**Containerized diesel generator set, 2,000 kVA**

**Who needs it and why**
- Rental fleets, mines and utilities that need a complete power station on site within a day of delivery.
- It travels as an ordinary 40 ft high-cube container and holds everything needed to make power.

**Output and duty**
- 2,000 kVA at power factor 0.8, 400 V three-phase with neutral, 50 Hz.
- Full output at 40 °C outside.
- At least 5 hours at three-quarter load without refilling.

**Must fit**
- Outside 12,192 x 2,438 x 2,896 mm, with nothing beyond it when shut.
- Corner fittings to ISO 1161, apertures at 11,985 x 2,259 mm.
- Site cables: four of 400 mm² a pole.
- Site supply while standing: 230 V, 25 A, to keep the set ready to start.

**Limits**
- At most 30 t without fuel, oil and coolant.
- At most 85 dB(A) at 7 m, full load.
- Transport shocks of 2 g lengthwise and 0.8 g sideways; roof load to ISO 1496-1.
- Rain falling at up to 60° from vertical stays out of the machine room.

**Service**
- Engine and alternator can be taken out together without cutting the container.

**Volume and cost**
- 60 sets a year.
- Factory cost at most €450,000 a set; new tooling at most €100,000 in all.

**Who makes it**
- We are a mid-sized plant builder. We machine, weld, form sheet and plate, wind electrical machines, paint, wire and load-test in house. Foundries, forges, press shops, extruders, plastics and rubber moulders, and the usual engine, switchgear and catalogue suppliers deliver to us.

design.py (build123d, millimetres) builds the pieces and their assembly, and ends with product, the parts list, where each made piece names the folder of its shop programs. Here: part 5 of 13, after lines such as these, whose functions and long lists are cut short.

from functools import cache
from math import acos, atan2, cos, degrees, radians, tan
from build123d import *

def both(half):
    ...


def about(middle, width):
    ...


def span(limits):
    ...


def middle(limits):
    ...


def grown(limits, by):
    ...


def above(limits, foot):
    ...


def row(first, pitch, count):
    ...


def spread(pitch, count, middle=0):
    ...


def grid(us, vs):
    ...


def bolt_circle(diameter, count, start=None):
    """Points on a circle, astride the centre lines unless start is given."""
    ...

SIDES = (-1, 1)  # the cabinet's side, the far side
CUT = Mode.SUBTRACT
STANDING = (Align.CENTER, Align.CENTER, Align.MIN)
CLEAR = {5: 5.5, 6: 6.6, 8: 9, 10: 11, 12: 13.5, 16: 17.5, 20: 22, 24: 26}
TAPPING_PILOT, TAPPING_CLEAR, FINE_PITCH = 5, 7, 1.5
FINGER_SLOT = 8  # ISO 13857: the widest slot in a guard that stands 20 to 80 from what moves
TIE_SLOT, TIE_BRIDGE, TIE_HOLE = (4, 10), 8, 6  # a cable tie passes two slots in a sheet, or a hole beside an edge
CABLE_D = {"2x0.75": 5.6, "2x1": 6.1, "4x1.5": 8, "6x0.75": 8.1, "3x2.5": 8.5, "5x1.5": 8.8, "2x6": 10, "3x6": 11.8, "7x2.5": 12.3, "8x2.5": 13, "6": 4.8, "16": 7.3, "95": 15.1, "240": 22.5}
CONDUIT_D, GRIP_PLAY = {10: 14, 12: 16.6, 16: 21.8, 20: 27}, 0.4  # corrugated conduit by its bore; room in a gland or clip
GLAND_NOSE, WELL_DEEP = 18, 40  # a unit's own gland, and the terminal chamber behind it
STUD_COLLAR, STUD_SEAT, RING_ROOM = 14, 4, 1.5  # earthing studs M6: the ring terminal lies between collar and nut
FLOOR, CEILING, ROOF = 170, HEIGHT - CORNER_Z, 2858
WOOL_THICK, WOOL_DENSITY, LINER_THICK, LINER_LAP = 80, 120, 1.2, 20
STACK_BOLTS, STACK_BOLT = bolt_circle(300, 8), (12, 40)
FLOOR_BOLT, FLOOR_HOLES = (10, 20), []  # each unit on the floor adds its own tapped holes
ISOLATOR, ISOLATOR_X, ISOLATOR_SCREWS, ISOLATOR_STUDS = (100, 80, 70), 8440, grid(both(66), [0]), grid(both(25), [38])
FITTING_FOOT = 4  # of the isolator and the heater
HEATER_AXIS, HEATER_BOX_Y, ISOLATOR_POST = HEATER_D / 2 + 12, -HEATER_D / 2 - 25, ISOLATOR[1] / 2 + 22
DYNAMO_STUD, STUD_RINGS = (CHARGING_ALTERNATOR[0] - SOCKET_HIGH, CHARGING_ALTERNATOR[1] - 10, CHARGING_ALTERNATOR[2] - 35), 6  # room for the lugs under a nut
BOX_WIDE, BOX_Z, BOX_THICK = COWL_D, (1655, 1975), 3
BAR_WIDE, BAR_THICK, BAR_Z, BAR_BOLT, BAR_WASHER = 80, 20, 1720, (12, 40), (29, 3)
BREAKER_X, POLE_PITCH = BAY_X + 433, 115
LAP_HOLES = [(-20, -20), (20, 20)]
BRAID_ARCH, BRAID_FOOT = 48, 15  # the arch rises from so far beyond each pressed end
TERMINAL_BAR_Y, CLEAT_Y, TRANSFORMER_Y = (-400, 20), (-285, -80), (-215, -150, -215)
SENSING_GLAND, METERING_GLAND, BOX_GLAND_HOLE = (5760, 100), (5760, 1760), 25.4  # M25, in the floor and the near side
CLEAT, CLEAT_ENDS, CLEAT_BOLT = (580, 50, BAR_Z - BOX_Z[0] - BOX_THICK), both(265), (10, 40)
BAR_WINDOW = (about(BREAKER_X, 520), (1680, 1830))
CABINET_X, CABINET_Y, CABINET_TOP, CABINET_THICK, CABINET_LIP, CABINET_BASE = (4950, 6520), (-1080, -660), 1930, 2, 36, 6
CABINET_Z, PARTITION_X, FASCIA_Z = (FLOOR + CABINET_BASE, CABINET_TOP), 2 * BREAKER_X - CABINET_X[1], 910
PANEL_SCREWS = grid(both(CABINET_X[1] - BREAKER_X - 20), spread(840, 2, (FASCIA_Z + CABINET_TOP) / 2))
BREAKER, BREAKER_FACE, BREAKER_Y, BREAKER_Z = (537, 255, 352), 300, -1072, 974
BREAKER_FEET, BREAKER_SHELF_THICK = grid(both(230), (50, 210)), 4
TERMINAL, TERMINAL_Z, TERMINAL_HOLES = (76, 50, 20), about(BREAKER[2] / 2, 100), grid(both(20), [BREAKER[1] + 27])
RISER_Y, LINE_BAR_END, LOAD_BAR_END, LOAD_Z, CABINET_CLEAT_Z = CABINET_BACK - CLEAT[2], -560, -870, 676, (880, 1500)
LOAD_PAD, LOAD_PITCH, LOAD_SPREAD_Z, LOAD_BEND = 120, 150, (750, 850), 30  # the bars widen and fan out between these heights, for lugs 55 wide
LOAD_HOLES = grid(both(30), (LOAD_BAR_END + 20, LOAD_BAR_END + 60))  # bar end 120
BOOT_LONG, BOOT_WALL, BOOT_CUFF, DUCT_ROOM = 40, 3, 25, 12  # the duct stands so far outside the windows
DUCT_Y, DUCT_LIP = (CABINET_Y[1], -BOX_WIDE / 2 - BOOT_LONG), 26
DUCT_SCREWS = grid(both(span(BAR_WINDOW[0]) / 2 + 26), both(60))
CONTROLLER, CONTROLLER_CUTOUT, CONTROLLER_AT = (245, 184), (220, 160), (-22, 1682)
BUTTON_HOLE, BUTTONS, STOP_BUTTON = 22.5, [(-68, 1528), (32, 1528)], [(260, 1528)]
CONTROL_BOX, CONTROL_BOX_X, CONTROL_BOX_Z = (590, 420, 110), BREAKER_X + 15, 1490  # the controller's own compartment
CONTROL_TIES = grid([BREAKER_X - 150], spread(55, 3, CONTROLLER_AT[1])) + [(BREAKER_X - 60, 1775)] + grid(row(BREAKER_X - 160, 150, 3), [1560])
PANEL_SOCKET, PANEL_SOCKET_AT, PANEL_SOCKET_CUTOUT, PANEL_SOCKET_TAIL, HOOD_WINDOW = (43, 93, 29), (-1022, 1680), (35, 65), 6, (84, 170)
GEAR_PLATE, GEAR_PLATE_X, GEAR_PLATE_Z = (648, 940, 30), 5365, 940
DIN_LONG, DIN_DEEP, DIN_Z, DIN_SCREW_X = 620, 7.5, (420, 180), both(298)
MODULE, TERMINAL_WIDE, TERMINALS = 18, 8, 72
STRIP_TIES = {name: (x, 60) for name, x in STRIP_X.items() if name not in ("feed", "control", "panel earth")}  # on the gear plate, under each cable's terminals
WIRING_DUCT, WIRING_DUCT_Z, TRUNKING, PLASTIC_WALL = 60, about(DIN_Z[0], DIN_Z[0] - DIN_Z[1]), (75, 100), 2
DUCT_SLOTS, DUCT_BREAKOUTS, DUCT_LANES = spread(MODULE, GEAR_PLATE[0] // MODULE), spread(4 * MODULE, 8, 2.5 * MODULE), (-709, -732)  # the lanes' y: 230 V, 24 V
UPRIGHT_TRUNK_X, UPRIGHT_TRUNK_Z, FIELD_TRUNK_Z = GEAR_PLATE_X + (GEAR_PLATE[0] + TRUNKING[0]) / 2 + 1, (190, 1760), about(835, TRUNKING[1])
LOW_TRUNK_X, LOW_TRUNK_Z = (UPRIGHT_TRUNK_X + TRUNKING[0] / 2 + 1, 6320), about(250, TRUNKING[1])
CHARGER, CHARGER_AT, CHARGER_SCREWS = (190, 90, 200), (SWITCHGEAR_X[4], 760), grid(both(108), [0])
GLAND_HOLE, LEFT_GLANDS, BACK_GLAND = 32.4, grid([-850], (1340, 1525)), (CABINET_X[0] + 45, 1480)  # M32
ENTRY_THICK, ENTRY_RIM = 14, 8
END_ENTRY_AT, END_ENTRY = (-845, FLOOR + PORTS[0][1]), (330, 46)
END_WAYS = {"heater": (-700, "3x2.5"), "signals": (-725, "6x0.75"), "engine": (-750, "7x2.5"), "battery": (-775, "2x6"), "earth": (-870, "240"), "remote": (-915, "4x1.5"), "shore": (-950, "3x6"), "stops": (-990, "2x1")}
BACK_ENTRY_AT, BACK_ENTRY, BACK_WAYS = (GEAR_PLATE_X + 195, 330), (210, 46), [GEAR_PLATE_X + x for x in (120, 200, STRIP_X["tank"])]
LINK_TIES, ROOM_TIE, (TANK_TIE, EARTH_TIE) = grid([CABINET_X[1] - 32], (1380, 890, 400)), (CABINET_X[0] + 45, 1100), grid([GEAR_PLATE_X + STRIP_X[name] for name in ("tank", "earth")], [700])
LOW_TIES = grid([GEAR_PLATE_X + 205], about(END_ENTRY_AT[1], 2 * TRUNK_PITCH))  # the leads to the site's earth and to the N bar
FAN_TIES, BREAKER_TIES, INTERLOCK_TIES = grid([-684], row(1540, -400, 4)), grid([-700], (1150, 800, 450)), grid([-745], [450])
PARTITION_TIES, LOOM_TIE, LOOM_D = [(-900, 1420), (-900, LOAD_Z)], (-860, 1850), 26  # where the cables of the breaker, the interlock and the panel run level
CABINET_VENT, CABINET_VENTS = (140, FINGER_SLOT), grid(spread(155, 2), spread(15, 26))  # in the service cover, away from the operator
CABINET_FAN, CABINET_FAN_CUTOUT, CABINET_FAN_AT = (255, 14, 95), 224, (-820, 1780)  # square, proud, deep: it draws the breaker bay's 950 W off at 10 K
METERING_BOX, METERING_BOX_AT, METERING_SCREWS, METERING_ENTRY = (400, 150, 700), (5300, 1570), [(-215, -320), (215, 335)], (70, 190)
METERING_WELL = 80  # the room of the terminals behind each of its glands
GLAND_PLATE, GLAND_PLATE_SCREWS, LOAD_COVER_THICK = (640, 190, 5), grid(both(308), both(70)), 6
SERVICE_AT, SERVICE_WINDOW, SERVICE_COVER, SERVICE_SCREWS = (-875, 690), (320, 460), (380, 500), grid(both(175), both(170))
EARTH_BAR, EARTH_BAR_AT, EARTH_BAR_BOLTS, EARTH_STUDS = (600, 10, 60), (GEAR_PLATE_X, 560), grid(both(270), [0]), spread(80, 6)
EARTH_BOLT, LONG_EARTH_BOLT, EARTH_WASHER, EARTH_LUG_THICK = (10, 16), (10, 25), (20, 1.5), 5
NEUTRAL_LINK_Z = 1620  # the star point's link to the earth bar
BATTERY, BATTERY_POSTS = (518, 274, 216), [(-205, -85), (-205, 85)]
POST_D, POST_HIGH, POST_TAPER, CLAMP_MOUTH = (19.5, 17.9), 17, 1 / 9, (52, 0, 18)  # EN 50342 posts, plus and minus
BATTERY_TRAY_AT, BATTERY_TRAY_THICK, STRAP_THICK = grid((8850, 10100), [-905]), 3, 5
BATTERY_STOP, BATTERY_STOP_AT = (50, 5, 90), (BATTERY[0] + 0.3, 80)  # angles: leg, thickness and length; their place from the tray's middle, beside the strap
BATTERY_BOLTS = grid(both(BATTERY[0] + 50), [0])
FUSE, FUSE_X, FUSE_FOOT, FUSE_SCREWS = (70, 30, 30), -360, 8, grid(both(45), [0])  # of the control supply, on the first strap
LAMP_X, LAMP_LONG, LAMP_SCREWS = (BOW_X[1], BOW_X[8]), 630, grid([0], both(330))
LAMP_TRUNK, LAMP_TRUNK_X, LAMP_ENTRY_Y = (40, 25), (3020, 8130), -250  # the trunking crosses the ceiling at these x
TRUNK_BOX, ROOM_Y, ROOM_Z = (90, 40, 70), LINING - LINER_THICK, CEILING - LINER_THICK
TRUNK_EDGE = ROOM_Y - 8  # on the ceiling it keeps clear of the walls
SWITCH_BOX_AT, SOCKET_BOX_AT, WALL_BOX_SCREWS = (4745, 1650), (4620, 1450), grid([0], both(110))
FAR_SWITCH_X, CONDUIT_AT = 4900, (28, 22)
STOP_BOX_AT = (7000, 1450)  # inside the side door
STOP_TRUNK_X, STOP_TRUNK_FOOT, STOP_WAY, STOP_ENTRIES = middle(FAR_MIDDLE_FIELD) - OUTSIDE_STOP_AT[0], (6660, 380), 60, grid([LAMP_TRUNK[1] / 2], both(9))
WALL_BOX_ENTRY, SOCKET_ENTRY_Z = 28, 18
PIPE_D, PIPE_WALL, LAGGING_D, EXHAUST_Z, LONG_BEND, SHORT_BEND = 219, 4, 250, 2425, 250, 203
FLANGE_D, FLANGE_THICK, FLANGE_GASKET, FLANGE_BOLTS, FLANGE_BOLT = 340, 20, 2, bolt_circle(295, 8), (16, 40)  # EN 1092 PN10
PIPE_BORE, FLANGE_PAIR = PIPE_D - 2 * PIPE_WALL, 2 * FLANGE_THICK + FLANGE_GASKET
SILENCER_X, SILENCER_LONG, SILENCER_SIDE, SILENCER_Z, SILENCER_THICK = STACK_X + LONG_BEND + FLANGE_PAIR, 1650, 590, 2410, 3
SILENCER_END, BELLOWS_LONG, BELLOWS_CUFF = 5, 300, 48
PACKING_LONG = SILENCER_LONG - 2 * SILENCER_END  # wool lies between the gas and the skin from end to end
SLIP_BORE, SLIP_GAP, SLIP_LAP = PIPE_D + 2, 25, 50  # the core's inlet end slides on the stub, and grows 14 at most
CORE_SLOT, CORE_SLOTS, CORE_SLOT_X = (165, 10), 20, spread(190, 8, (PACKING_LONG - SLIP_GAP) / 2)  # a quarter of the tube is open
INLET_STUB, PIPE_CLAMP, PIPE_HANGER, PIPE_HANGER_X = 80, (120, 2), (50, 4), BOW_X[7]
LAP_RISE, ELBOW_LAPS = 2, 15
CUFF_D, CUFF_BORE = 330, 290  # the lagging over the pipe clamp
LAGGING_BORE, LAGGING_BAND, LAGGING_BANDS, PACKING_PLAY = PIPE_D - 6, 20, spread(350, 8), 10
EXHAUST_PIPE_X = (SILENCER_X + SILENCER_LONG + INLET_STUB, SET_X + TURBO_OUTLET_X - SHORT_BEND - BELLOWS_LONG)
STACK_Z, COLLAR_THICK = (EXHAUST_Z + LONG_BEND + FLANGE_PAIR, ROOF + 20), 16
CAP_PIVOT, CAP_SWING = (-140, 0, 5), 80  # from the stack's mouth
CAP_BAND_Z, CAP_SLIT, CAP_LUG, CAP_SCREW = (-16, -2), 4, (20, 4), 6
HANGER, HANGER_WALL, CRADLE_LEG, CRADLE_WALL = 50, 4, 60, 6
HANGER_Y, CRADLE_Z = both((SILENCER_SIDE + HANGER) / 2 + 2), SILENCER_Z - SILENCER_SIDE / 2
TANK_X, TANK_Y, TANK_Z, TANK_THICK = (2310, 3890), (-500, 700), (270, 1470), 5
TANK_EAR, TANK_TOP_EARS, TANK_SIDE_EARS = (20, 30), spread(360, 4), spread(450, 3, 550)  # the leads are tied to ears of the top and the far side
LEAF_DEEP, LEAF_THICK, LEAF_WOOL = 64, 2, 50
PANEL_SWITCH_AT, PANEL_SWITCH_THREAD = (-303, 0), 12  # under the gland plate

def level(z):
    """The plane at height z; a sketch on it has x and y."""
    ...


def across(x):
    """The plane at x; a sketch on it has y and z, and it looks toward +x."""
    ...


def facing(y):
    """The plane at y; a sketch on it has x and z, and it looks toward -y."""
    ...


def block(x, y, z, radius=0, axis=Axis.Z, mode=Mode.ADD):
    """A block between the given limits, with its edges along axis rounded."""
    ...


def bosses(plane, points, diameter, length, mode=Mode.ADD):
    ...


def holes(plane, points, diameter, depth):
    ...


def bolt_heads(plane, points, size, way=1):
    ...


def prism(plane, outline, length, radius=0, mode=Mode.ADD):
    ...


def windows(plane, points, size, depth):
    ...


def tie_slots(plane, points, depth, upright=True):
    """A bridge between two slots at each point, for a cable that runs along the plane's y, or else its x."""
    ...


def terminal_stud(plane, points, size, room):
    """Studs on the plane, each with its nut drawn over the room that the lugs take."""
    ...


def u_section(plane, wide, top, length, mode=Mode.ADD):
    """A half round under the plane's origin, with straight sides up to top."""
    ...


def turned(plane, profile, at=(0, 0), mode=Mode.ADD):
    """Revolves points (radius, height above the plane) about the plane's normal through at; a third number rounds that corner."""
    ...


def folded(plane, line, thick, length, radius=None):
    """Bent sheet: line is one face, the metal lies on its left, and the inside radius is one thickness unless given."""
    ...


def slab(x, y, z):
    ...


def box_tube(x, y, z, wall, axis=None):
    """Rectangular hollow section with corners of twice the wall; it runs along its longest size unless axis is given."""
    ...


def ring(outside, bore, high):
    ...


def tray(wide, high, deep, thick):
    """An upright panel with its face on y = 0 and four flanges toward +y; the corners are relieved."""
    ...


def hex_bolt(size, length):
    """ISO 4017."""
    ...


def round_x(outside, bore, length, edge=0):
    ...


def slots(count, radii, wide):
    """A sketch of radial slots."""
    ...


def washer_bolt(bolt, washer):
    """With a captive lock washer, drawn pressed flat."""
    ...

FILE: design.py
def make_cabinet_body():
    """Its back lies on y = 0."""
    half, deep, foot, shift = span(CABINET_X) / 2, span(CABINET_Y), CABINET_Z[0], middle(CABINET_X)
    with BuildPart() as part:
        folded(level(0), [(half - CABINET_LIP, -deep), (half, -deep), (half, 0), (-half, 0), (-half, -deep), (CABINET_LIP - half, -deep)], CABINET_THICK, span(CABINET_Z), 2 * CABINET_THICK)
        block(above(BAR_WINDOW[0], shift), (-CABINET_THICK, 0), above(BAR_WINDOW[1], foot), 10, Axis.Y, CUT)
        fixings = grid(above(CLEAT_ENDS, -BREAKER_X), CABINET_CLEAT_Z) + placed_holes(EARTH_BAR_BOLTS, [EARTH_BAR_AT])
        holes(facing(0), lowered(fixings, foot, shift), CLEAR[FLOOR_BOLT[0]], CABINET_THICK)
        holes(facing(-deep), lowered(PANEL_SCREWS, foot, shift - BREAKER_X), TAPPING_PILOT, -CABINET_THICK)
        holes(across(-half), lowered(LEFT_GLANDS, foot, CABINET_Y[1]), GLAND_HOLE, CABINET_THICK)
        holes(facing(0), lowered([BACK_GLAND], foot, shift), GLAND_HOLE, CABINET_THICK)
        windows(across(half), lowered([END_ENTRY_AT], foot, CABINET_Y[1]), END_ENTRY, -CABINET_THICK)
        windows(facing(0), lowered([BACK_ENTRY_AT], foot, shift), BACK_ENTRY, CABINET_THICK)
        tie_slots(facing(0), lowered([*LINK_TIES, ROOM_TIE, TANK_TIE, EARTH_TIE], foot, shift), CABINET_THICK)
        tie_slots(facing(0), lowered(LOW_TIES, foot, shift), CABINET_THICK, upright=False)
        tie_slots(across(half), lowered(FAN_TIES, foot, CABINET_Y[1]), -CABINET_THICK)
        holes(facing(0), lowered(placed_holes(METERING_SCREWS, [METERING_BOX_AT]), foot, shift), TAPPING_PILOT, CABINET_THICK)
        windows(across(half), lowered([SERVICE_AT], foot, CABINET_Y[1]), SERVICE_WINDOW, -CABINET_THICK)
        holes(across(half), lowered(placed_holes(SERVICE_SCREWS, [SERVICE_AT]), foot, CABINET_Y[1]), TAPPING_PILOT, -CABINET_THICK)
        windows(across(half), lowered([CABINET_FAN_AT], foot, CABINET_Y[1]), 2 * [CABINET_FAN_CUTOUT], -CABINET_THICK)
    return part.part


def make_cabinet_roof():
    return slab(span(CABINET_X), span(CABINET_Y), CABINET_THICK)


def make_cabinet_partition():
    deep = span(CABINET_Y)
    with BuildPart() as part:
        folded(level(0), [(0, -CABINET_THICK), (0, -deep), (CABINET_LIP, -deep)], CABINET_THICK, span(CABINET_Z))
        holes(facing(-deep), lowered(PANEL_SCREWS, CABINET_Z[0], PARTITION_X - BREAKER_X), TAPPING_PILOT, -CABINET_THICK)
        windows(across(0), lowered([PANEL_SOCKET_AT], CABINET_Z[0], CABINET_Y[1]), HOOD_WINDOW, CABINET_THICK)
        block((0, CABINET_THICK), (-TRUNKING[1] - 2 * CABINET_THICK, 0), above(grown(LOW_TRUNK_Z, 2), CABINET_Z[0]), mode=CUT)  # the low trunking passes through
        tie_slots(across(0), lowered(BREAKER_TIES + INTERLOCK_TIES, CABINET_Z[0], CABINET_Y[1]), CABINET_THICK)
        tie_slots(across(0), lowered(PARTITION_TIES + [LOOM_TIE], CABINET_Z[0], CABINET_Y[1]), CABINET_THICK, upright=False)
    return part.part


def make_control_panel():
    with BuildPart() as part:
        block(both(CABINET_X[1] - BREAKER_X), (-CABINET_THICK, 0), (0, CABINET_TOP - FASCIA_Z), 4, Axis.Y)
        block(both(BREAKER_FACE / 2 + 1), (-CABINET_THICK, 0), about(BREAKER_Z + BREAKER[2] / 2 - FASCIA_Z, BREAKER_FACE + 2), mode=CUT)
        block(about(CONTROLLER_AT[0], CONTROLLER_CUTOUT[0]), (-CABINET_THICK, 0), about(CONTROLLER_AT[1] - FASCIA_Z, CONTROLLER_CUTOUT[1]), mode=CUT)
        holes(facing(0), lowered(BUTTONS + STOP_BUTTON, FASCIA_Z), BUTTON_HOLE, CABINET_THICK)
        holes(facing(0), lowered(PANEL_SCREWS, FASCIA_Z), TAPPING_CLEAR, CABINET_THICK)
    return part.part


def make_control_box():
    """Welded behind the panel, it shuts the controller and the buttons off from the bars and the arc chutes. Its back lies on y = 0, and +x is the partition's side."""
    (wide, high, deep), (y, z) = CONTROL_BOX, PANEL_SOCKET_AT
    with BuildPart() as part:
        add(tray(wide, high, deep, CABINET_THICK))
        windows(across(wide / 2), [(deep + CABINET_Y[0] - y, z - CONTROL_BOX_Z)], PANEL_SOCKET_CUTOUT, -CABINET_THICK)
        tie_slots(facing(0), [(CONTROL_BOX_X - x, z - CONTROL_BOX_Z) for x, z in CONTROL_TIES], -CABINET_THICK, upright=False)
    return part.part


def snap_in_frame(flange, cutout, tail):
    """Its flange lies on z = 0, and barbs on its long sides snap in behind the cabinet's sheet."""
    long, half = cutout[0] / 2 - 0.5, cutout[1] / 2
    with BuildPart() as part:
        block(both(flange[0] / 2), both(flange[1] / 2), (0, flange[2]), 5)
        block(both(long), both(half - 0.5), (-tail, 0))
        prism(across(10 - long), [(-half - 0.6, -CABINET_THICK), (0.5 - half, -tail), (half - 0.5, -tail), (half + 0.6, -CABINET_THICK)], 2 * long - 20)
    return part.part


def make_panel_socket():
    wide, long, high = PANEL_SOCKET
    return snap_in_frame((long, wide, high), PANEL_SOCKET_CUTOUT[::-1], PANEL_SOCKET_TAIL)


def entry_plate(cutout, ways):
    with BuildPart() as part:
        add(snap_in_frame((*[size + 2 * ENTRY_RIM for size in cutout], ENTRY_THICK), cutout, ENTRY_RIM))
        for x, cable in ways:
            holes(level(ENTRY_THICK), [(x, 0)], cable + GRIP_PLAY, -ENTRY_THICK - ENTRY_RIM)
    return part.part


def make_end_entry():
    return entry_plate(END_ENTRY, [(y - END_ENTRY_AT[0], CABLE_D[cable]) for y, cable in END_WAYS.values()])


def make_back_entry():
    return entry_plate(BACK_ENTRY, [(x - BACK_ENTRY_AT[0], cable) for x, cable in zip(BACK_WAYS, (CABLE_D["240"], CABLE_D["240"], CONDUIT_D[12]))])


def make_service_cover():
    with BuildPart() as part:
        block((0, CABINET_THICK), both(SERVICE_COVER[0] / 2), both(SERVICE_COVER[1] / 2), 6, Axis.X)
        windows(across(0), CABINET_VENTS, CABINET_VENT, CABINET_THICK)
        holes(across(0), SERVICE_SCREWS, TAPPING_CLEAR, CABINET_THICK)
    return part.part


def make_cabinet_fan():
    """It blows out through its grille, along +x; its own clips hold it in the wall."""
    (side, proud, deep), half = CABINET_FAN, CABINET_FAN_CUTOUT / 2
    with BuildPart() as part:
        block((0, proud), both(side / 2), both(side / 2), 8, Axis.X)
        block((-deep, 0), both(half - 0.5), both(half - 0.5), 6, Axis.X)
        prism(level(-60), [(-CABINET_THICK, -half - 0.8), (-CABINET_THICK, half + 0.8), (-16, half - 1), (-16, 1 - half)], 120)
        turned(across(0), [(40, -deep), (half - 8, -deep), (half - 8, proud / 2), (40, proud / 2)], mode=CUT)
        windows(across(proud), grid(spread(half - 4, 2), spread(13, 16)), (half - 12, FINGER_SLOT), -proud / 2 - 1)
    return part.part


def make_controller():
    """Its own clips hold it in the panel."""
    with BuildPart() as part:
        block(both(CONTROLLER[0] / 2), (-10, 0), both(CONTROLLER[1] / 2), 10, Axis.Y)
        block(both(CONTROLLER_CUTOUT[0] / 2 - 0.5), (0, 42), both(CONTROLLER_CUTOUT[1] / 2 - 0.5))
        half = CONTROLLER_CUTOUT[0] / 2
        prism(level(-60), [(-half - 0.8, CABINET_THICK), (half + 0.8, CABINET_THICK), (half - 1, 16), (1 - half, 16)], 120)
        block((-50, 50), (-10, -9), (5, 65), mode=CUT)
        bosses(facing(-10), grid(spread(32, 7), [-58]) + [(x - 86, z + 35) for x, z in bolt_circle(40, 4, 0)], 19, 1.5)
    return part.part


def panel_button(head):
    with BuildPart() as part:
        turned(level(0), [(0, -45), (11, -45), (11, 0), (14.5, 0), *head, (0, head[-1][1])])
    return part.part


def make_push_button():
    return panel_button([(14.5, 9), (11, 10), (11, 12)])


def make_stop_button():
    return panel_button([(14.5, 10), (9, 12), (9, 20), (20, 20), (20, 28), (12, 33)])


def make_outside_stop_button():
    return make_stop_button()


def make_breaker_shelf():
    wide = CABINET_X[1] - PARTITION_X - 2 * CABINET_THICK
    with BuildPart() as part:
        folded(across(-wide / 2), [(255, -45), (255, 0), (5, 0), (5, -45)], BREAKER_SHELF_THICK, wide)
        holes(level(0), BREAKER_FEET, CLEAR[FLOOR_BOLT[0]], -BREAKER_SHELF_THICK)
    return part.part


def breaker_taps():
    poles = placed_holes(TERMINAL_HOLES, grid(spread(POLE_PITCH, 4), [0]))
    return [(level(0), BREAKER_FEET, FLOOR_BOLT[0], 22)] + [(level(z - TERMINAL[2] / 2), poles, BAR_BOLT[0], TERMINAL[2]) for z in TERMINAL_Z]


def make_breaker():
    with BuildPart() as part:
        block(both(BREAKER[0] / 2), (0, BREAKER[1]), (0, BREAKER[2]))
        block(both(BREAKER_FACE / 2), (-28, 0), about(BREAKER[2] / 2, BREAKER_FACE), 8, Axis.Y)
        block((95, 125), (-38, -28), (70, 290))  # charging lever
        bosses(facing(-28), grid(both(35), [220]), 32, 3)
        with GridLocations(POLE_PITCH, 0, 4, 1):
            with Locations(*[(0, BREAKER[1] + TERMINAL[1] / 2, z) for z in TERMINAL_Z]):
                Box(*TERMINAL)
            with Locations((0, 175, BREAKER[2])):
                Box(85, 130, 16, mode=CUT)  # vents of the arc chutes
        for taps in breaker_taps():
            holes(*taps)
    return part.part


def line_bar_run():
    """y and z as for the breaker."""
    foot, riser, top, end = TERMINAL_Z[1] + TERMINAL[2] / 2, RISER_Y - BREAKER_Y, BAR_Z - BREAKER_Z, LINE_BAR_END - BREAKER_Y
    return [(BREAKER[1] + 4, foot), (riser, foot), (riser, top), (end, top)]


def load_bar_run():
    """Its end points at the glands, and takes two lugs on each face."""
    foot, riser, pad = TERMINAL_Z[0] - TERMINAL[2] / 2, RISER_Y - BREAKER_Y, LOAD_Z - BAR_THICK / 2 - BREAKER_Z
    return [(LOAD_BAR_END - BREAKER_Y, pad), (riser, pad), (riser, foot), (BREAKER[1] + 4, foot)]


def make_line_bar():
    _, (riser, foot), _, (end, top) = line_bar_run()
    with BuildPart() as part:
        folded(across(-BAR_WIDE / 2), line_bar_run(), BAR_THICK, BAR_WIDE)
        holes(level(foot), TERMINAL_HOLES, CLEAR[BAR_BOLT[0]], BAR_THICK)
        holes(facing(riser), [(0, CABINET_CLEAT_Z[1] - BREAKER_Z)], CLEAR[CLEAT_BOLT[0]], BAR_THICK)
        holes(facing(riser), [(0, NEUTRAL_LINK_Z - BREAKER_Z)], EARTH_BOLT[0], BAR_THICK)
        holes(level(top), placed_holes(LAP_HOLES, [(0, end - BAR_WIDE / 2)]), BAR_BOLT[0], BAR_THICK)
    return part.part


def load_bar(pole):
    """Cut from plate; pole counts pitches from the breaker's middle."""
    (_, (riser, pad), (_, foot), _), (low, high) = load_bar_run(), above(LOAD_SPREAD_Z, BREAKER_Z)
    shift, half = pole * (LOAD_PITCH - POLE_PITCH), BAR_WIDE / 2
    left, right = about(shift, LOAD_PAD)
    with BuildPart() as part:
        folded(across(-LOAD_PITCH), load_bar_run(), BAR_THICK, 2 * LOAD_PITCH, LOAD_BEND)
        prism(facing(riser), [(left, pad), (right, pad), (right, low), (half, high), (half, foot), (-half, foot), (-half, high), (left, low)], riser, mode=Mode.INTERSECT)
        holes(level(foot), TERMINAL_HOLES, CLEAR[BAR_BOLT[0]], -BAR_THICK)
        holes(facing(riser), [(0, CABINET_CLEAT_Z[0] - BREAKER_Z)], CLEAR[CLEAT_BOLT[0]], BAR_THICK)
        holes(level(pad), lowered(LOAD_HOLES, BREAKER_Y, -shift), CLEAR[BAR_BOLT[0]], BAR_THICK)
    return part.part


def make_outer_load_bar():
    return load_bar(-1.5)


def make_load_bar():
    return load_bar(-0.5)


def make_mirrored_load_bar():
    return load_bar(0.5)


def make_mirrored_outer_load_bar():
    return load_bar(1.5)


def braid_holes():
    return placed_holes(LAP_HOLES, grid([0], both((TERMINAL_BAR_Y[0] - LINE_BAR_END + BAR_WIDE) / 2)))


def make_braid():
    """Arched between its pressed ends, so that the set can move on its mounts."""
    free = (TERMINAL_BAR_Y[0] - LINE_BAR_END) / 2
    with BuildPart() as part:
        folded(across(-BAR_WIDE / 2), [(-free - BAR_WIDE, 0), (BRAID_FOOT - free, 0), (0, BRAID_ARCH), (free - BRAID_FOOT, 0), (free + BAR_WIDE, 0)], BAR_THICK, BAR_WIDE, 40)
        holes(level(0), braid_holes(), CLEAR[BAR_BOLT[0]], BAR_THICK)
    return part.part


def make_bar_duct():
    half, high = span(BAR_WINDOW[0]) / 2 + DUCT_ROOM, span(BAR_WINDOW[1]) + 2 * DUCT_ROOM
    with BuildPart() as part:
        folded(facing(span(DUCT_Y) / 2), [(half + DUCT_LIP, 0), (half, 0), (half, -high), (-half, -high), (-half, 0), (-half - DUCT_LIP, 0)], CABINET_THICK, span(DUCT_Y))
        holes(level(0), DUCT_SCREWS, TAPPING_PILOT, -CABINET_THICK)
    return part.part


def make_duct_lid():
    with BuildPart() as part:
        Box(span(BAR_WINDOW[0]) + 2 * (DUCT_ROOM + DUCT_LIP), span(DUCT_Y), CABINET_THICK, align=STANDING)
        holes(level(0), DUCT_SCREWS, TAPPING_CLEAR, CABINET_THICK)
    return part.part


def make_duct_boot():
    """It closes the duct to the terminal box, whose wall lies on y = 0, and lets the set move: its cuff lines the duct, and its lip grips the window's edge."""
    wall, fold = BOOT_WALL, DUCT_ROOM + 16
    crest = about(-BOOT_LONG / 2, 18)
    # Limits along y, and how far the rubber stands outside the window there
    outside = [((-BOOT_LONG - BOOT_CUFF, 0), DUCT_ROOM), (crest, fold), ((0, BOX_THICK), 0), ((BOX_THICK, BOX_THICK + wall), 6)]
    inside = [((-BOOT_LONG - BOOT_CUFF, -wall), DUCT_ROOM - wall), (grown(crest, -wall), fold - wall), ((-wall, BOX_THICK + wall), -wall)]
    with BuildPart() as part:
        for steps, mode in ((outside, Mode.ADD), (inside, CUT)):
            for y, out in steps:
                block(both(span(BAR_WINDOW[0]) / 2 + out), y, both(span(BAR_WINDOW[1]) / 2 + out), 10 * (out <= 0), Axis.Y, mode)
    return part.part


def make_gear_plate():
    with BuildPart() as part:
        add(tray(*GEAR_PLATE, CABINET_THICK))
        holes(facing(0), grid(DIN_SCREW_X, DIN_Z) + placed_holes(CHARGER_SCREWS, [CHARGER_AT]), TAPPING_PILOT, -CABINET_THICK)
        tie_slots(facing(0), STRIP_TIES.values(), -CABINET_THICK)
    return part.part


def make_din_rail():
    """EN 60715, 35 x 7.5."""
    half = [(0, 13.5), (-6.5, 13.5), (-6.5, 17.5), (-DIN_DEEP, 17.5), (-DIN_DEEP, 12.5), (-1, 12.5)]
    with BuildPart() as part:
        prism(across(-DIN_LONG / 2), half + [(y, -z) for y, z in half[::-1]], DIN_LONG)
        holes(facing(0), grid(DIN_SCREW_X, [0]), TAPPING_CLEAR, 1)
    return part.part


def rail_device(wide, high, deep, nose=0):
    """y = 0 is the front of the rail's lips, which its foot clips round."""
    half = [(0, 17.65), (1.1, 17.65), (1.1, 16.2), (2.2, 16.2), (5, 17.65), (5, high / 2), (-deep, high / 2)]
    with BuildPart() as part:
        prism(across(-wide / 2), half + [(y, -z) for y, z in half[::-1]], wide)
        if nose:
            block(both(wide / 2), (-nose, -deep), both(22.5))
            block(both(wide / 2 - 3), (-nose - 9, -nose), (0, 10))
    return part.part


def two_pole_device():
    return rail_device(2 * MODULE - 0.4, 88, 44, 66)


def make_shore_isolator():
    return two_pole_device()


def make_residual_current_breaker():
    with BuildPart() as part:
        add(two_pole_device())
        bosses(facing(-66), [(8, -12)], 9, 2)  # test button
    return part.part


def make_room_breaker():
    return two_pole_device()


def make_miniature_breaker():
    return two_pole_device()


def make_heater_contactor():
    return rail_device(45, 78, 86)


def make_control_relay():
    return rail_device(27, 78, 72)


def make_terminal_strip():
    with BuildPart() as part:
        add(rail_device(TERMINALS * TERMINAL_WIDE, 48, 42))
        with Locations((0, -42, 0)):
            with GridLocations(TERMINAL_WIDE, 0, TERMINALS - 1, 1):
                Box(1, 12, 48, mode=CUT)
    return part.part


def trunking(x, y, z, axis):
    """A plastic channel with its lid on, between the limits."""
    with BuildPart() as part:
        block(x, y, z)
        block(*[grown(limits, -PLASTIC_WALL * (1 - along)) for limits, along in zip((x, y, z), axis.direction)], mode=CUT)
    return part.part


def make_wiring_duct():
    long = GEAR_PLATE[0]
    with BuildPart() as part:
        add(trunking(both(long / 2), (-WIRING_DUCT, 0), both(WIRING_DUCT / 2), Axis.X))
        windows(level(-WIRING_DUCT / 2), grid(DUCT_SLOTS, [-WIRING_DUCT / 2]), (MODULE - 6, WIRING_DUCT - 16), WIRING_DUCT)
    return part.part


def make_upright_trunking():
    """A slotted branch under the gear plate gathers the cables from the terminal strip. It is notched where the ducts and the low trunking meet it."""
    (wide, deep), foot, shift = TRUNKING, UPRIGHT_TRUNK_Z[0], GEAR_PLATE_X - UPRIGHT_TRUNK_X
    inside, branch = grown((-deep, 0), -PLASTIC_WALL), above(FIELD_TRUNK_Z, foot)
    with BuildPart() as part:
        add(trunking(both(wide / 2), (-deep, 0), (0, span(UPRIGHT_TRUNK_Z)), Axis.Z))
        add(trunking((shift - GEAR_PLATE[0] / 2, -wide / 2), (-deep, 0), branch, Axis.X))
        windows(level(branch[0]), [(shift + x, -deep / 2) for x, _ in STRIP_TIES.values()], (MODULE, deep - 10), deep)
        for notch in (grown(FIELD_TRUNK_Z, -PLASTIC_WALL), *[about(GEAR_PLATE_Z + z, WIRING_DUCT + 30) for z in WIRING_DUCT_Z]):
            block((-wide / 2, 0), inside, above(notch, foot), mode=CUT)
        block(both(wide), inside, above(LOW_TRUNK_Z, foot), mode=CUT)
    return part.part


def make_low_trunking():
    """Notched beside the partition for the cables that come down it."""
    side, notch = TRUNKING[1], PARTITION_X - middle(LOW_TRUNK_X)
    with BuildPart() as part:
        add(trunking(both(span(LOW_TRUNK_X) / 2), (-side, 0), both(side / 2), Axis.X))
        block((notch, notch + 30), grown((-side, 0), -8), (0, side), mode=CUT)
    return part.part


def make_metering_box():
    """It holds the fuses of the sensing leads and the shorting links of the current transformers"""
    wide, deep, high = METERING_BOX
    with BuildPart() as part:
        block(both(wide / 2), (0, deep - 18), both(high / 2), 4, Axis.Y)
        block(both(wide / 2 - 4), (0, deep), both(high / 2 - 4), 4, Axis.Y)
        bosses(across(-wide / 2 - 24), [METERING_ENTRY], 36, wide + 48)
        for x, z in METERING_SCREWS:
            block(about(x, 36), (0, 3), about(z, 24))
        holes(facing(3), METERING_SCREWS, TAPPING_CLEAR, 3)
        for side, conduit in zip(SIDES, (20, 16)):
            holes(across(side * (wide / 2 + 24)), [METERING_ENTRY], CONDUIT_D[conduit] + GRIP_PLAY, -side * WELL_DEEP)
            holes(across(side * (wide / 2 - 3)), [METERING_ENTRY], METERING_WELL, -side * (METERING_WELL - 3))
    return part.part


def make_battery_charger():
    with BuildPart() as part:
        block(both(CHARGER[0] / 2), (-CHARGER[1], 0), both(CHARGER[2] / 2), 6, Axis.Y)
        block(both(CHARGER[0] / 2 + 24), (-3, 0), both(40))
        holes(facing(0), CHARGER_SCREWS, TAPPING_CLEAR, 3)
    return part.part


def cable_gland(hole, sheet, cable):
    """Its barbs snap in behind the sheet, which lies under z = 0; the cap nut grips the cable."""
    neck = hole / 2 - 0.2
    with BuildPart() as part:
        prism(level(0), bolt_circle(1.36 * hole, 6), 6)
        prism(level(10), bolt_circle(1.3 * hole, 6), 12)
        turned(level(0), [(0, -10), (neck - 1, -10), (neck + 0.8, -sheet), (neck, -sheet), (neck, 22), (neck + 1, 22), (neck - 2, 30), (0, 30)])
        if cable:
            holes(level(-10), [(0, 0)], cable + GRIP_PLAY, 40)
    return part.part


def make_cabinet_gland():
    return cable_gland(GLAND_HOLE, CABINET_THICK, CONDUIT_D[20])


def make_spare_gland():
    return cable_gland(GLAND_HOLE, CABINET_THICK, 0)


def make_box_gland():
    return cable_gland(BOX_GLAND_HOLE, BOX_THICK, CONDUIT_D[16])


def make_panel_switch():
    """The gland plate holds its plunger in; taking the plate off trips the breaker"""
    with BuildPart() as part:
        bosses(level(0), [(0, 0)], PANEL_SWITCH_THREAD, 1 - LOAD_COVER_THICK)
        bosses(level(0), [(0, 0)], 6, -LOAD_COVER_THICK)
        block(both(12), both(15), (0, 36), 3)
    return part.part


def make_earth_bar():
    with BuildPart() as part:
        block(both(EARTH_BAR[0] / 2), (-EARTH_BAR[1], 0), both(EARTH_BAR[2] / 2))
        holes(facing(0), EARTH_BAR_BOLTS + grid(EARTH_STUDS, [0]), FLOOR_BOLT[0], EARTH_BAR[1])
    return part.part


def make_earth_bolt():
    return washer_bolt(EARTH_BOLT, EARTH_WASHER)


def make_long_earth_bolt():
    return washer_bolt(LONG_EARTH_BOLT, EARTH_WASHER)


def earthing_stud(seat):
    """Welded on at z = 0, and capped while the piece is painted."""
    with BuildPart() as part:
        bosses(level(0), [(0, 0)], STUD_COLLAR, seat)
        terminal_stud(level(seat), [(0, 0)], 6, RING_ROOM)
    return part.part


def make_earth_stud():
    return earthing_stud(STUD_SEAT)


def make_earth_post():
    return earthing_stud(LEAF_WOOL)


# ---------------------------------------------------------------- Batteries and lighting


def post_profile(foot):
    return [(0, 0), (foot / 2, 0), ((foot - POST_TAPER * POST_HIGH) / 2, POST_HIGH), (0, POST_HIGH)]


def post_clamp(foot):
    """A slit ring that its own bolt draws shut, under an insulating hood; the cable is crimped in the barrel."""
    with BuildPart() as part:
        bosses(level(1), [(0, 0)], 30, 15)
        block((-30, 26), both(9), (1, 16))
        bosses(across(20), [CLAMP_MOUTH[1:]], 22, CLAMP_MOUTH[0] - 20)
        turned(level(0), post_profile(foot), mode=CUT)
        block((-30, 0), both(1.5), (0, POST_HIGH), mode=CUT)
        bosses(facing(9), [(-23, 9)], 6, 18)
        for side in SIDES:
            bolt_heads(facing(9 * side), [(-23, 9)], 6, -side)
        folded(across(-34), [(-14.5, 6), (-14.5, 28.5), (14.5, 28.5), (14.5, 6)], PLASTIC_WALL, CLAMP_MOUTH[0] + 34)
    return part.part


def make_plus_clamp():
    return post_clamp(POST_D[0])


def make_minus_clamp():
    return post_clamp(POST_D[1])


def make_battery_isolator():
    """One pole in the return of each pair of batteries."""
    wide, deep, high = ISOLATOR
    with BuildPart() as part:
        block(both(ISOLATOR_SCREWS[1][0] + 12), both(20), (0, FITTING_FOOT), 8)
        block(both(wide / 2), both(deep / 2), (0, high), 10)
        bosses(facing(ISOLATOR_POST), ISOLATOR_STUDS, 18, 2 * ISOLATOR_POST)
        for turn in (0, 180):
            terminal_stud(Plane.XZ.rotated((0, 0, turn)).offset(ISOLATOR_POST), ISOLATOR_STUDS, 12, STUD_RINGS)
        bosses(level(high), [(0, 0)], 56, 10)
        block(both(34), both(7), (high + 4, high + 32), 6, Axis.Y)
        holes(level(0), ISOLATOR_SCREWS, CLEAR[8], FITTING_FOOT)
    return part.part


def make_battery():
    with BuildPart() as part:
        block(both(BATTERY[0] / 2), both(BATTERY[1] / 2), (0, BATTERY[2]))
        chamfer(part.edges(), 5)
        for at, foot in zip(BATTERY_POSTS, POST_D):
            turned(level(BATTERY[2]), post_profile(foot), at)
        bosses(level(BATTERY[2]), grid(spread(70, 6, 30), [60]), 26, 5)
    return part.part


def make_battery_tray():
    half, long = BATTERY[1] / 2 + BATTERY_TRAY_THICK + 0.5, 2 * BATTERY[0] + 160
    with BuildPart() as part:
        folded(across(-long / 2), [(-half, 50), (-half, 0), (half, 0), (half, 50)], BATTERY_TRAY_THICK, long)
        holes(level(0), BATTERY_BOLTS, CLEAR[FLOOR_BOLT[0]], BATTERY_TRAY_THICK)
    return part.part

def make_battery_stop():
    """An angle welded into the tray's end; it takes the batteries' thrust at 2 g lengthwise. They lie toward -x."""
    leg, thick, long = BATTERY_STOP
    with BuildPart() as part:
        prism(facing(long / 2), [(0, 0), (leg, 0), (leg, thick), (thick, thick), (thick, leg), (0, leg)], long)
    return part.part


def make_battery_strap():
    half, high = BATTERY[0] + 0.5, BATTERY[2]
    with BuildPart() as part:
        folded(facing(20), [(-half - 65, 0), (-half, 0), (-half, high), (half, high), (half, 0), (half + 65, 0)], STRAP_THICK, 40)
        holes(level(0), BATTERY_BOLTS, CLEAR[FLOOR_BOLT[0]], STRAP_THICK)
        holes(level(high), placed_holes(FUSE_SCREWS, [(FUSE_X, 0)]), 6, STRAP_THICK)
    return part.part


def make_battery_fuse():
    long, wide, high = FUSE
    with BuildPart() as part:
        block(both(FUSE_SCREWS[1][0] + 9), both(wide / 2), (0, FUSE_FOOT), 6)
        block(both(long / 2), both(wide / 2), (0, high), 4)
        holes(level(0), FUSE_SCREWS, CLEAR[6], FUSE_FOOT)
    return part.part


def make_lamp():
    with BuildPart() as part:
        block(both(24), both(345), (-3, 0))
        block(both(45), both(LAMP_LONG / 2), (-80, -3), 25, Axis.Y)
        holes(level(0), LAMP_SCREWS, CLEAR[6], -3)
        for side in SIDES:  # it may be fed from either side
            block((0, 45 * side), about(LAMP_ENTRY_Y, 40), (-30, -1.2))
            holes(across(45 * side), [(LAMP_ENTRY_Y, -LINER_THICK - LAMP_TRUNK[1] / 2)], 18, -side * WELL_DEEP)
    return part.part


def room_trunking(runs, spurs):
    """Hollow runs by their limits in x, y and z; spurs lie along x, and are open at their first end."""
    rooms = runs + [(sorted(x), y, z) for x, y, z in spurs]
    with BuildPart() as part:
        for room in rooms:
            block(*room)
        for room in rooms:
            block(*[grown(limits, -PLASTIC_WALL) for limits in room], mode=CUT)
        for x, y, z in spurs:
            block(x, grown(y, -PLASTIC_WALL), grown(z, -PLASTIC_WALL), mode=CUT)
    return part.part


def make_lamp_trunking():
    """The runs on the ceiling with their bends, tees and boxes, and the drop to the outside stop button, in the container's own sizes."""
    (wide, deep), (inlet_x, engine_x), (long, out, high) = LAMP_TRUNK, LAMP_TRUNK_X, TRUNK_BOX
    top, stops, lamps = (ROOM_Z - deep, ROOM_Z), about(STOP_TRUNK_X, wide), about(LAMP_ENTRY_Y, wide)
    conduits = [(SWITCH_BOX_AT[0] + CONDUIT_AT[0], CONDUIT_AT[1] - ROOM_Y), (FAR_SWITCH_X - CONDUIT_AT[0], ROOM_Y - CONDUIT_AT[1])]
    near, far = (-TRUNK_EDGE, out - TRUNK_EDGE), (TRUNK_EDGE - out, TRUNK_EDGE)
    runs = [(grown(LAMP_TRUNK_X, wide / 2), near, top), ((inlet_x, conduits[1][0]), far, top), (about(inlet_x, wide), both(TRUNK_EDGE), top), (about(engine_x, wide), (-TRUNK_EDGE, lamps[1]), top),
            (stops, (-TRUNK_EDGE, ROOM_Y), top), (stops, (ROOM_Y - deep, ROOM_Y), (STOP_BOX_AT[1], ROOM_Z))]
    boxes = [(about(x, long), y, (ROOM_Z - high, ROOM_Z)) for (x, _), y in zip(conduits, (near, far))] + [(about(STOP_TRUNK_X, long), (ROOM_Y - out, ROOM_Y), about(STOP_BOX_AT[1], long))]
    with BuildPart() as part:
        add(room_trunking(runs + boxes, [((LAMP_X[0] + 46, inlet_x), lamps, top), ((LAMP_X[1] - 46, engine_x), lamps, top)]))
        block(grown(stops, -PLASTIC_WALL), grown((-TRUNK_EDGE, deep - ROOM_Y), -PLASTIC_WALL), (top[0], middle(top)), mode=CUT)
        holes(level(ROOM_Z - high), conduits, 21, PLASTIC_WALL)
        holes(facing(ROOM_Y), [(STOP_TRUNK_X, STOP_BOX_AT[1])], STOP_WAY, PLASTIC_WALL)
    return part.part


def wall_box(wide, high):
    with BuildPart() as part:
        block(both(wide / 2), (0, 55), both(high / 2), 6, Axis.Y)
        block(both(12), (0, 3), both(122))
        holes(facing(3), WALL_BOX_SCREWS, TAPPING_CLEAR, 3)
    return part.part


def make_light_switch():
    """Its terminals lie behind three entries: from below, from the side, and from its conduit."""
    top = ROOM_Z - TRUNK_BOX[2] - SWITCH_BOX_AT[1]
    with BuildPart() as part:
        add(wall_box(86, 86))
        bosses(level(0), [CONDUIT_AT], 25, top)
        holes(level(43 - WELL_DEEP), [CONDUIT_AT], 22, top)
        holes(level(-43), [(0, WALL_BOX_ENTRY)], CONDUIT_D[20] + 2, WELL_DEEP)
        holes(across(-43), [(WALL_BOX_ENTRY, SOCKET_ENTRY_Z)], CONDUIT_D[16] + 2, WELL_DEEP)
    return part.part


def make_stop_box():
    """Its trunking rises to the ceiling, and has a spur toward the cabinet at its foot."""
    (wide, deep), ((x, top), (foot_x, foot_z)) = LAMP_TRUNK, lowered([(STOP_TRUNK_X, ROOM_Z - LAMP_TRUNK[1]), STOP_TRUNK_FOOT], *STOP_BOX_AT[::-1])
    with BuildPart() as part:
        add(wall_box(72, 72))
        turned(facing(55), [(0, 0), (9, 0), (9, -16), (20, -16), (20, -24), (12, -29), (0, -29)])
        holes(across(-36), STOP_ENTRIES, 12, WELL_DEEP)
        add(room_trunking([(about(x, wide), (0, deep), (foot_z - wide / 2, top))], [((-36, x), (0, deep), both(wide / 2)), ((foot_x, x), (0, deep), about(foot_z, wide))]))
        windows(level(top), [(x, deep / 2)], [side - 2 * PLASTIC_WALL for side in LAMP_TRUNK], -PLASTIC_WALL)
    return part.part


def make_socket_box():
    with BuildPart() as part:
        add(wall_box(110, 190))
        holes(level(95), [(0, WALL_BOX_ENTRY)], CONDUIT_D[16] + 2, -WELL_DEEP)
    return part.part


# ---------------------------------------------------------------- Exhaust


def exhaust_flange(hole, thick=FLANGE_THICK):
    with BuildPart() as part:
        add(ring(FLANGE_D, PIPE_BORE, thick))
        holes(level(0), FLANGE_BOLTS, hole, thick)
    return part.part


def make_plain_flange():
    return exhaust_flange(CLEAR[FLANGE_BOLT[0]])


def make_tapped_flange():
    return exhaust_flange(FLANGE_BOLT[0])


def make_flange_gasket():
    """As the bolts have pressed it."""
    return exhaust_flange(CLEAR[FLANGE_BOLT[0]], FLANGE_GASKET)


def make_flange_bolt():
    return hex_bolt(*FLANGE_BOLT)


def elbow(bend, outside, bore):
    """It starts at the origin along +z and ends along +x."""
    with BuildPart() as part:
        with BuildSketch():
            Circle(outside / 2)
            Circle(bore / 2, mode=CUT)
        revolve(axis=Axis((bend, 0, 0), (0, 1, 0)), revolution_arc=90)
    return part.part


def make_stack_elbow():
    return elbow(LONG_BEND, PIPE_D, PIPE_BORE)


def make_turbo_elbow():
    return elbow(SHORT_BEND, PIPE_D, PIPE_BORE)


def elbow_lagging(bend):
    """The tape's laps are drawn as rings"""
    step, centre = 90 / ELBOW_LAPS, Axis((bend, 0, 0), (0, 1, 0))
    with BuildPart() as lap:
        with BuildSketch():
            Circle(LAGGING_D / 2)
            Circle(PIPE_D / 2 + LAP_RISE, mode=CUT)
        revolve(axis=centre, revolution_arc=step / 2)
    with BuildPart() as part:
        add(elbow(bend, LAGGING_D - 2 * LAP_RISE, PIPE_D))
        add([lap.part.rotate(centre, angle) for angle in row(step / 4, step, ELBOW_LAPS)])
    return part.part


def make_stack_elbow_lagging():
    return elbow_lagging(LONG_BEND)


def make_turbo_elbow_lagging():
    return elbow_lagging(SHORT_BEND)


def make_exhaust_pipe():
    return round_x(PIPE_D, PIPE_BORE, span(EXHAUST_PIPE_X))


def make_pipe_lagging():
    """Stainless bands squeeze it onto the pipe; the folds of the bellows stay free"""
    long, half = span(EXHAUST_PIPE_X) + BELLOWS_CUFF - PIPE_CLAMP[0] / 2, LAGGING_BAND / 2
    waist = [(0, -2 * half), (LAP_RISE, -half), (LAP_RISE, half), (0, 2 * half)]
    bands = [(LAGGING_D / 2 - deep, long / 2 + x + along) for x in LAGGING_BANDS for deep, along in waist]
    clamp, start = -PIPE_CLAMP[0], -INLET_STUB - PIPE_CLAMP[0] / 2
    cuff = [(CUFF_BORE / 2, 0), (CUFF_BORE / 2, clamp), (PIPE_D / 2, clamp), (PIPE_D / 2, start), (CUFF_D / 2, start), (CUFF_D / 2, half), (LAGGING_D / 2, 3 * half)]
    with BuildPart() as part:
        turned(across(0), [(LAGGING_BORE / 2, 0), *cuff, *bands, (LAGGING_D / 2, long), (LAGGING_BORE / 2, long)])
    return part.part


def make_silencer_stub():
    return round_x(PIPE_D, PIPE_BORE, SLIP_LAP + SLIP_GAP + SILENCER_END + INLET_STUB)


def make_pipe_clamp():
    """A band over the butt joint, drawn tight by its own two bolts."""
    (wide, thick), top = PIPE_CLAMP, PIPE_D / 2
    with BuildPart() as part:
        bosses(across(-wide / 2), [(0, 0)], PIPE_D + 2 * thick, wide)
        block(both(wide / 2), both(14), (top - 2, top + 32))
        for side in SIDES:
            bolt_heads(facing(14 * side), grid(both(wide / 4), [top + 18]), 12, -side)
        holes(across(-wide / 2), [(0, 0)], PIPE_D, wide)
    return part.part


def make_pipe_hanger():
    """It takes the pipe's weight off the bellows and lets it grow."""
    wide, thick = PIPE_HANGER
    with BuildPart() as part:
        u_section(across(0), LAGGING_D + 2 * thick, CEILING - EXHAUST_Z, wide)
        u_section(across(0), LAGGING_D, CEILING - EXHAUST_Z, wide, CUT)
    return part.part


def make_exhaust_bellows():
    folds = [(PIPE_D / 2 + rise, x + along) for x in row(BELLOWS_CUFF, 36, 6) for rise, along in ((0, 0), (20, 0), (20, 24), (0, 24))]
    with BuildPart() as part:
        turned(across(0), [(PIPE_BORE / 2, 0), (PIPE_D / 2, 0), *folds, (PIPE_D / 2, BELLOWS_LONG), (PIPE_BORE / 2, BELLOWS_LONG)])
    return part.part


def make_silencer_half():
    half = SILENCER_SIDE / 2
    with BuildPart() as part:
        folded(across(0), [(-half, 0), (-half, -half), (half, -half), (half, 0)], SILENCER_THICK, SILENCER_LONG, 2 * SILENCER_THICK)
    return part.part


def silencer_fill(length, bore):
    with BuildPart() as part:
        block((0, length), both(SILENCER_SIDE / 2 - SILENCER_THICK), both(SILENCER_SIDE / 2 - SILENCER_THICK), 2 * SILENCER_THICK, Axis.X)
        holes(across(0), [(0, EXHAUST_Z - SILENCER_Z)], bore, length)
    return part.part


def make_silencer_plate():
    return silencer_fill(SILENCER_END, PIPE_D + 0.2)


def make_silencer_wool():
    return silencer_fill(PACKING_LONG, SLIP_BORE + 2 * PIPE_WALL + PACKING_PLAY)


def make_silencer_core():
    """The sound passes its slots into the wool. It is welded to the outlet plate only."""
    long, wide = CORE_SLOT
    with BuildPart() as part:
        add(round_x(SLIP_BORE + 2 * PIPE_WALL, SLIP_BORE, PACKING_LONG - SLIP_GAP))
        for x in CORE_SLOT_X:
            extrude(Pos(x - long / 2, 0, 0) * Rot(180 / CORE_SLOTS, 0, 0) * slots(CORE_SLOTS, about(SLIP_BORE / 2, 4 * PIPE_WALL), wide), long, mode=CUT)
    return part.part


def make_stack():
    return ring(PIPE_D, PIPE_BORE, span(STACK_Z))


def make_stack_collar():
    with BuildPart() as part:
        add(ring(FLANGE_D, PIPE_D, COLLAR_THICK))
        holes(level(0), STACK_BOLTS, STACK_BOLT[0], COLLAR_THICK)
    return part.part


def make_stack_bolt():
    return hex_bolt(*STACK_BOLT)


def make_rain_cap_band():
    """z = 0 is the stack's mouth. Its own screw draws the slit band tight, and the flap's heel stops on the web between the cheeks."""
    (x, _, z), (reach, thick), low, rim = CAP_PIVOT, CAP_LUG, CAP_BAND_Z[0], PIPE_D / 2
    heel = [(Pos(x, z) * Rot(0, 0, CAP_SWING) * Pos(along, -5)).position for along in (-9, -19)]
    screw, seat = [(rim + reach - 8, sum(CAP_BAND_Z) / 2)], CAP_SLIT / 2 + thick
    with BuildPart() as part:
        with Locations((0, 0, low)):
            add(ring(PIPE_D + 6, PIPE_D, span(CAP_BAND_Z)))
        block((rim + 1, rim + reach), both(seat), CAP_BAND_Z)
        block((rim - 1, rim + reach), both(CAP_SLIT / 2), CAP_BAND_Z, mode=CUT)
        bosses(facing(seat), screw, CAP_SCREW, 2 * seat)
        for side in SIDES:
            bolt_heads(facing(seat * side), screw, CAP_SCREW, -side)
        block((x - 8, -rim - 1), both(18), (low, low + 3))
        for y in ((-18, -12), (12, 18)):
            block(about(x, 16), y, (low, z + 7))
        prism(facing(12), [(heel[0].X, heel[0].Y), (heel[1].X, heel[1].Y), (x + 14, low + 1), (x + 14, heel[0].Y)], 24)
        bosses(facing(18), [(x, z)], 6, 36)
    return part.part


def make_rain_cap_flap():
    x, _, z = CAP_PIVOT
    with BuildPart() as part:
        Cylinder(PIPE_D / 2 + 8, 2.5, align=STANDING)
        block((-90, 60), both(11.9), (0, z))
        block((x - 16, 60), both(11.9), about(z, 10))
        holes(facing(18), [(x, z)], 6.2, 36)
    return part.part


def make_silencer_hanger():
    return box_tube(HANGER, HANGER, CEILING - CRADLE_Z + CRADLE_LEG, HANGER_WALL)


def make_silencer_cradle():
    leg, thick, long = CRADLE_LEG, CRADLE_WALL, span(HANGER_Y) + HANGER
    with BuildPart() as part:
        prism(facing(long / 2), [(0, 0), (0, leg), (-leg, leg), (-leg, leg - thick), (-thick, leg - thick), (-thick, 0)], long)
    return part.part


# ---------------------------------------------------------------- Fuel tank


def make_tank_trough():
    half, high = span(TANK_Y) / 2, span(TANK_Z) - TANK_THICK
    with BuildPart() as part:
        folded(across(-span(TANK_X) / 2), [(-half, high), (-half, 0), (half, 0), (half, high)], TANK_THICK, span(TANK_X))
        for z in TANK_SIDE_EARS:
            block((span(TANK_X) / 2, span(TANK_X) / 2 + TANK_EAR[0]), (half - TANK_THICK, half), about(z, TANK_EAR[1]))
        holes(facing(half), grid([(span(TANK_X) + TANK_EAR[0]) / 2], TANK_SIDE_EARS), TIE_HOLE, TANK_THICK)
    return part.part


def tank_wall_plate():
    half, high = span(TANK_Y) / 2 - TANK_THICK, span(TANK_Z) - 2 * TANK_THICK
    with BuildPart() as part:
        block(both(TANK_THICK / 2), both(half), (0, high))
        fillet(part.edges().filter_by(Axis.X).group_by(Axis.Z)[0], TANK_THICK)
    return part.part


def make_tank_end():
    return tank_wall_plate()


def make_tank_drain_end():
    with BuildPart() as part:
        add(tank_wall_plate())
        holes(across(-TANK_THICK), [(0, 30)], 25, 2 * TANK_THICK)
    return part.part
